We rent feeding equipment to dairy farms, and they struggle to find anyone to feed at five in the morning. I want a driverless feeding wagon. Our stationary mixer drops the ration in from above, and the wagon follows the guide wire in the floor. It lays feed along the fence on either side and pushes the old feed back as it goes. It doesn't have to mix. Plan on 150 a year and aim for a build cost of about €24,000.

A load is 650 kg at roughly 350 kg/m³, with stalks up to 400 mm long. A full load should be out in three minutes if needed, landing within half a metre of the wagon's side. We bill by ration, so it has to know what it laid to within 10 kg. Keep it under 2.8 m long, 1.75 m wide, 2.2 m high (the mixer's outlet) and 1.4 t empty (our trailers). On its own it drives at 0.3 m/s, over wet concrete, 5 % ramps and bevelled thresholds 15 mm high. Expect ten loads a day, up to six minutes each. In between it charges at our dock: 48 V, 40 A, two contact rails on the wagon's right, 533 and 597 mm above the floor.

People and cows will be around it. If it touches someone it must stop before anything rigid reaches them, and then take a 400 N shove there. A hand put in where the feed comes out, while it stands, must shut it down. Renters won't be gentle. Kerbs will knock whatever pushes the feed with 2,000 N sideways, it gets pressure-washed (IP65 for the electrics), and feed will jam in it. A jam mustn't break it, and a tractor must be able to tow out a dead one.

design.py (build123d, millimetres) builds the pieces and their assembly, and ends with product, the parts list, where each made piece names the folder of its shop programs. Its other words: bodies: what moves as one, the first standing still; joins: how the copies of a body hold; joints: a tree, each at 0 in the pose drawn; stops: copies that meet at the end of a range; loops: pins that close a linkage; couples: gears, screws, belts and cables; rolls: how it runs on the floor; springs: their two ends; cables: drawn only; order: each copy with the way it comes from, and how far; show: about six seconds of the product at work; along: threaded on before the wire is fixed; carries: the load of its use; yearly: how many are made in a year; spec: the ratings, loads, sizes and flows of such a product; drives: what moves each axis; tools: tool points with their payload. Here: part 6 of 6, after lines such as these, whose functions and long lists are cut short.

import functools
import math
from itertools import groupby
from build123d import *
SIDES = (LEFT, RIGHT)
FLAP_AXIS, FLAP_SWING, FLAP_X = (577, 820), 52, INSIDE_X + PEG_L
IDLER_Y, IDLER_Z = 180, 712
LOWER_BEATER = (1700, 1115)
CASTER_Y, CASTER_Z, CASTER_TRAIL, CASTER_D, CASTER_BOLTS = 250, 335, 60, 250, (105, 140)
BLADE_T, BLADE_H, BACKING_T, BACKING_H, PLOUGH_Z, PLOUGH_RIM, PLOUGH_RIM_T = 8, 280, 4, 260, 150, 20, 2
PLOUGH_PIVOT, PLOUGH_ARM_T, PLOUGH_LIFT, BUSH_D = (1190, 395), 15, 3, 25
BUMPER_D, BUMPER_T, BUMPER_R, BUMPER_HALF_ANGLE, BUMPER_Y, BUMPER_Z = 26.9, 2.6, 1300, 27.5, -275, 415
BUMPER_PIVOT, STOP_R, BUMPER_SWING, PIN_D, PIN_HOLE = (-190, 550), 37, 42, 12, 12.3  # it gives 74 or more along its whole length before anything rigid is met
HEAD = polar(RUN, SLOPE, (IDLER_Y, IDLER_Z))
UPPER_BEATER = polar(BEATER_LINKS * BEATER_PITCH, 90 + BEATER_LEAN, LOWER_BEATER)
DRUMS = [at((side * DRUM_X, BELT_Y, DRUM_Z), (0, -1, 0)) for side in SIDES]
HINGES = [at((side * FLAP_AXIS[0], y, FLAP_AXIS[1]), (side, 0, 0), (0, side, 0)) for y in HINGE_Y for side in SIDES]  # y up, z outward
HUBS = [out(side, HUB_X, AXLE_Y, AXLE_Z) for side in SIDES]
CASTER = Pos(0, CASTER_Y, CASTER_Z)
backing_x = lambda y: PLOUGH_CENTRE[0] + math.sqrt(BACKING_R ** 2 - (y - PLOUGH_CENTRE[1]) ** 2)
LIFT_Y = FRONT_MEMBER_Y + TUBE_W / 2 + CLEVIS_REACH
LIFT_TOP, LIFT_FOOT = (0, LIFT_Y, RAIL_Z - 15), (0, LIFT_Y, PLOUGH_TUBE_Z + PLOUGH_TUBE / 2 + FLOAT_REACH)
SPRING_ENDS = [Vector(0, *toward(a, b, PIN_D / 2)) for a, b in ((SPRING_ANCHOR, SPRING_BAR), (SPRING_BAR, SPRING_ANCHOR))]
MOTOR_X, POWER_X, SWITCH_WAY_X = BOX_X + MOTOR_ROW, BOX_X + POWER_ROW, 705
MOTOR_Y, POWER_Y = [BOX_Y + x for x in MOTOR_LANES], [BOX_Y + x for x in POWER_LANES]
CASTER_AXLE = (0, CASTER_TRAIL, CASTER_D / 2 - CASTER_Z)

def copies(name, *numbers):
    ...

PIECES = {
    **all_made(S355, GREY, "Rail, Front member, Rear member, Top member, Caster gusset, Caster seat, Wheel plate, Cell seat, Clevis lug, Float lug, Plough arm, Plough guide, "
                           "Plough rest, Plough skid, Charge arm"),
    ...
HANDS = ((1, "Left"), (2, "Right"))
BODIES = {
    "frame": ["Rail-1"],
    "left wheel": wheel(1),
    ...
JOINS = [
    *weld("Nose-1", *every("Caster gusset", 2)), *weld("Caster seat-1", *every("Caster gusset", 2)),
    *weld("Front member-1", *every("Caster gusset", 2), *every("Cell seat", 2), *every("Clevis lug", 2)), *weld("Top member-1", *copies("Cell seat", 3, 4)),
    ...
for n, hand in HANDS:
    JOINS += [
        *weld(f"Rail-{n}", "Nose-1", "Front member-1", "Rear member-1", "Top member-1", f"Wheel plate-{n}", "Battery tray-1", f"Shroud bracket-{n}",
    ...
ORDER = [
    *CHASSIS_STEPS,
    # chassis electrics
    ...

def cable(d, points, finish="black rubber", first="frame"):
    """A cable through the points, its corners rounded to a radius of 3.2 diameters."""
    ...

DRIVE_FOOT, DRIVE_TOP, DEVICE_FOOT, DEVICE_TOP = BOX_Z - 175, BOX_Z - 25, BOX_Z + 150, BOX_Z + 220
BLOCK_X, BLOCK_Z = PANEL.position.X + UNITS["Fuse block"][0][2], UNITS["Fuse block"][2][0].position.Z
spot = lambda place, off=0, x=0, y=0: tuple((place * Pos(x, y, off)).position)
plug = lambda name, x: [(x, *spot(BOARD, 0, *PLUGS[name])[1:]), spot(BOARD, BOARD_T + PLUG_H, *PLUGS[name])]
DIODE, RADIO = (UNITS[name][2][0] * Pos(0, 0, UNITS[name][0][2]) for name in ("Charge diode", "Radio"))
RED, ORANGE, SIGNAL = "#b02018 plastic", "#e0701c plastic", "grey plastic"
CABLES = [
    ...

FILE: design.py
    *[cable(d, [(650, a, DEVICE_TOP), (650, a, DEVICE_TOP + 30), (650, b, DEVICE_TOP + 30), (650, b, DEVICE_TOP)], SIGNAL) for d, a, b in ((5, 1460, 1305), (4, 1285, 1253))],
    cable(4, [(MOTOR_X, MOTOR_Y[4], DEVICE_FOOT), (MOTOR_X, MOTOR_Y[4], DRIVE_TOP)], SIGNAL),
    cable(4, [(630, MOTOR_Y[1], DRIVE_TOP), *plug("drives", 630)], SIGNAL),
    *[cable(5, [(655, a + 6, DRIVE_TOP), (655, a + 6, DRIVE_TOP + 22), (655, b - 6, DRIVE_TOP + 22), (655, b - 6, DRIVE_TOP)], SIGNAL)
        for a, b in zip(MOTOR_Y, MOTOR_Y[1:])],
    cable(4, [(BLOCK_X - 14, 1450, DRIVE_FOOT), (BLOCK_X - 14, 1450, BLOCK_Z + 20)], SIGNAL),
    cable(4, [spot(RADIO), spot(RADIO, 22), *plug("radio", 635)], SIGNAL),
]

PAYLOAD = 650
X, Y, Z = [1, 0, 0], [0, 1, 0], [0, 0, 1]
hinge = lambda name, moves, point, axis, carrier="frame", **more: {"name": name, "type": "hinge", "on": carrier, "moves": moves, "at": list(point),
    "axis": axis, **more}

product = {
    "name": "Autonomous feed wagon",
    "yearly": 150,
    "pieces": PIECES,
    "bodies": BODIES,
    "joins": JOINS,
    "joints": [
        hinge("left wheel", "left wheel", HUBS[0].position, X),
        hinge("right wheel", "right wheel", HUBS[1].position, X),
        hinge("caster swivel", "caster fork", (0, CASTER_Y, CASTER_Z - 34), Z),
        hinge("caster roll", "caster wheels", CASTER.position + Vector(CASTER_AXLE), X, "caster fork"),
        hinge("floor chain", "head shaft", (0, *HEAD), [-1, 0, 0]),
        hinge("floor idler", "idler shaft", (0, IDLER_Y, IDLER_Z), [-1, 0, 0]),
        hinge("lower beater", "lower beater", (0, *LOWER_BEATER), [-1, 0, 0]),
        hinge("upper beater", "upper beater", (0, *UPPER_BEATER), [-1, 0, 0]),
        hinge("cross belt", "drive drum", DRUMS[0].position, Y),
        hinge("belt idler", "idler drum", DRUMS[1].position, Y),
        hinge("plough lift", "plough", (0, *PLOUGH_PIVOT), [-1, 0, 0], range=[0, PLOUGH_LIFT]),
        hinge("actuator swing", "actuator case", LIFT_TOP, X, range=[-5, 5]),  # free on its pin; the plough turns it by 3 degrees
        {"name": "actuator stroke", "type": "slide", "on": "actuator case", "moves": "actuator rod", "at": [0, LIFT_Y, LIFT_FOOT[2] + 100], "axis": Z,
            "range": [0, 40]},
        hinge("bumper", "bumper", (0, *BUMPER_PIVOT), X, range=[0, BUMPER_SWING], holds_by=["Bumper spring-1", "Spring bar-1"]),
        *[hinge(f"{hand.lower()} flap", f"{hand.lower()} flap", HINGES[n - 1].position, [0, -SIDES[n - 1], 0], range=[0, FLAP_SWING], holds_by="load")
            for n, hand in HANDS],
    ],
    "loops": [{"between": ["actuator rod", "plough"], "at": list(LIFT_FOOT), "axis": X}],
    "stops": [
        *[{"joint": "bumper", "at": angle, "between": ["Bumper lever-1", "Bumper pin-2"]} for angle in (0, BUMPER_SWING)],
        {"joint": "plough lift", "at": 0, "between": ["Plough arm-1", "Plough rest-1"]},
        *[{"joint": f"{hand.lower()} flap", "at": angle, "between": [f"{hand} outlet flap-1", other]} for n, hand in HANDS
            for angle, other in ((0, f"Peg-{2 * n + 5}"), (FLAP_SWING, f"{hand} sill-1"))],
    ],
    "springs": [{"copy": "Bumper spring-1", "from": ["frame", list(SPRING_ENDS[0])], "to": ["bumper", list(SPRING_ENDS[1])]}],
    "couples": [
        *[{"follows": "floor idler", "drive": "floor chain", "between": copies("Floor sprocket", n + 2, n), "belt": f"Floor chain-{n}"} for n in (1, 2)],
        {"follows": "upper beater", "drive": "lower beater", "between": ["Beater sprocket-2", "Beater sprocket-1"], "belt": "Beater chain-1"},
        {"follows": "belt idler", "drive": "cross belt", "between": ["Drum lagging-2", "Drum lagging-1"], "belt": "Cross belt-1"},
    ],
    "drives": [
        *[{"joint": f"{hand} wheel", "by": [f"Wheel gearmotor-{n}", f"Wheel hub-{n}"], "rated": 250, "peak": 600, "speed": 144, "brake": True}
            for n, hand in ((1, "left"), (2, "right"))],
        {"joint": "floor chain", "by": ["Floor gearmotor-1", "Floor gear output-1"], "rated": 400, "peak": 500, "speed": 12},  # there its clutch slips
        {"joint": "lower beater", "by": ["Beater gearmotor-1", "Beater gear output-1"], "rated": 85, "peak": 110, "speed": 1200},
        {"joint": "cross belt", "by": ["Belt gearmotor-1", "Belt gear output-1"], "rated": 15, "peak": 35, "speed": 1125},
        # 2 kN on an arm of 614; it has no brake, its lead screw locks itself
        {"joint": "plough lift", "by": ["Actuator case-1", "Actuator rod-1"], "rated": 1200, "peak": 1200, "speed": 1.5, "brake": True},
    ],
    "rolls": {"along": [0, -1, 0], "wheels": [["left wheel", "Tyre-1"], ["right wheel", "Tyre-2"], ["caster roll", "Caster wheels-1"]]},
    "tools": [{"on": "Floor-1", "at": [0, 800, 1250], "payload_kg": PAYLOAD}],
    "carries": [{"on": ["Floor-1"], "newtons": round(PAYLOAD * 9.81)}],
    "cables": CABLES,
    "order": ORDER,
    "show": [
        {"move": {"roll": 150, "lower beater": 540, "cross belt": -540, "floor chain": 4.5, "right flap": 40}, "seconds": 0.5, "steady": True},
        {"move": {"roll": 600, "lower beater": 2160, "cross belt": -2160, "floor chain": 18}, "seconds": 1.5, "steady": True},  # feeds to the right
        {"move": {"roll": 750, "lower beater": 2700, "cross belt": -1620, "floor chain": 22.5, "right flap": 0, "left flap": 40}, "seconds": 0.5, "steady": True},
        {"move": {"roll": 1200, "lower beater": 4320, "cross belt": 0, "floor chain": 36}, "seconds": 1.5, "steady": True},  # feeds to the left
        {"move": {"roll": 1550, "plough lift": PLOUGH_LIFT, "left flap": 0}, "seconds": 2},  # lifts the plough for the way home
        {"move": {"bumper": BUMPER_SWING}, "seconds": 0.3},  # stops at a touch
        {"move": {"bumper": 0, "roll": 1480}, "seconds": 0.7},  # is backed off
    ],
    "spec": {
        "grams": 1290000,
        "volts": 48,
        "ip": 65,
        "loads": [
            {"on": "Bumper tube-1", "newtons": 400, "way": Y, "at": [0, BUMPER_Y, BUMPER_Z]},  # a push past its stroke
            {"on": "Plough backing-1", "newtons": 2000, "way": [-1, 0, 0], "at": [backing_x(365), 365, PLOUGH_Z]},  # a knock from the kerb
            {"joint": "floor chain", "newton_metres": 700},  # a stalled floor, with a clutch that has stuck
        ],
    },
}
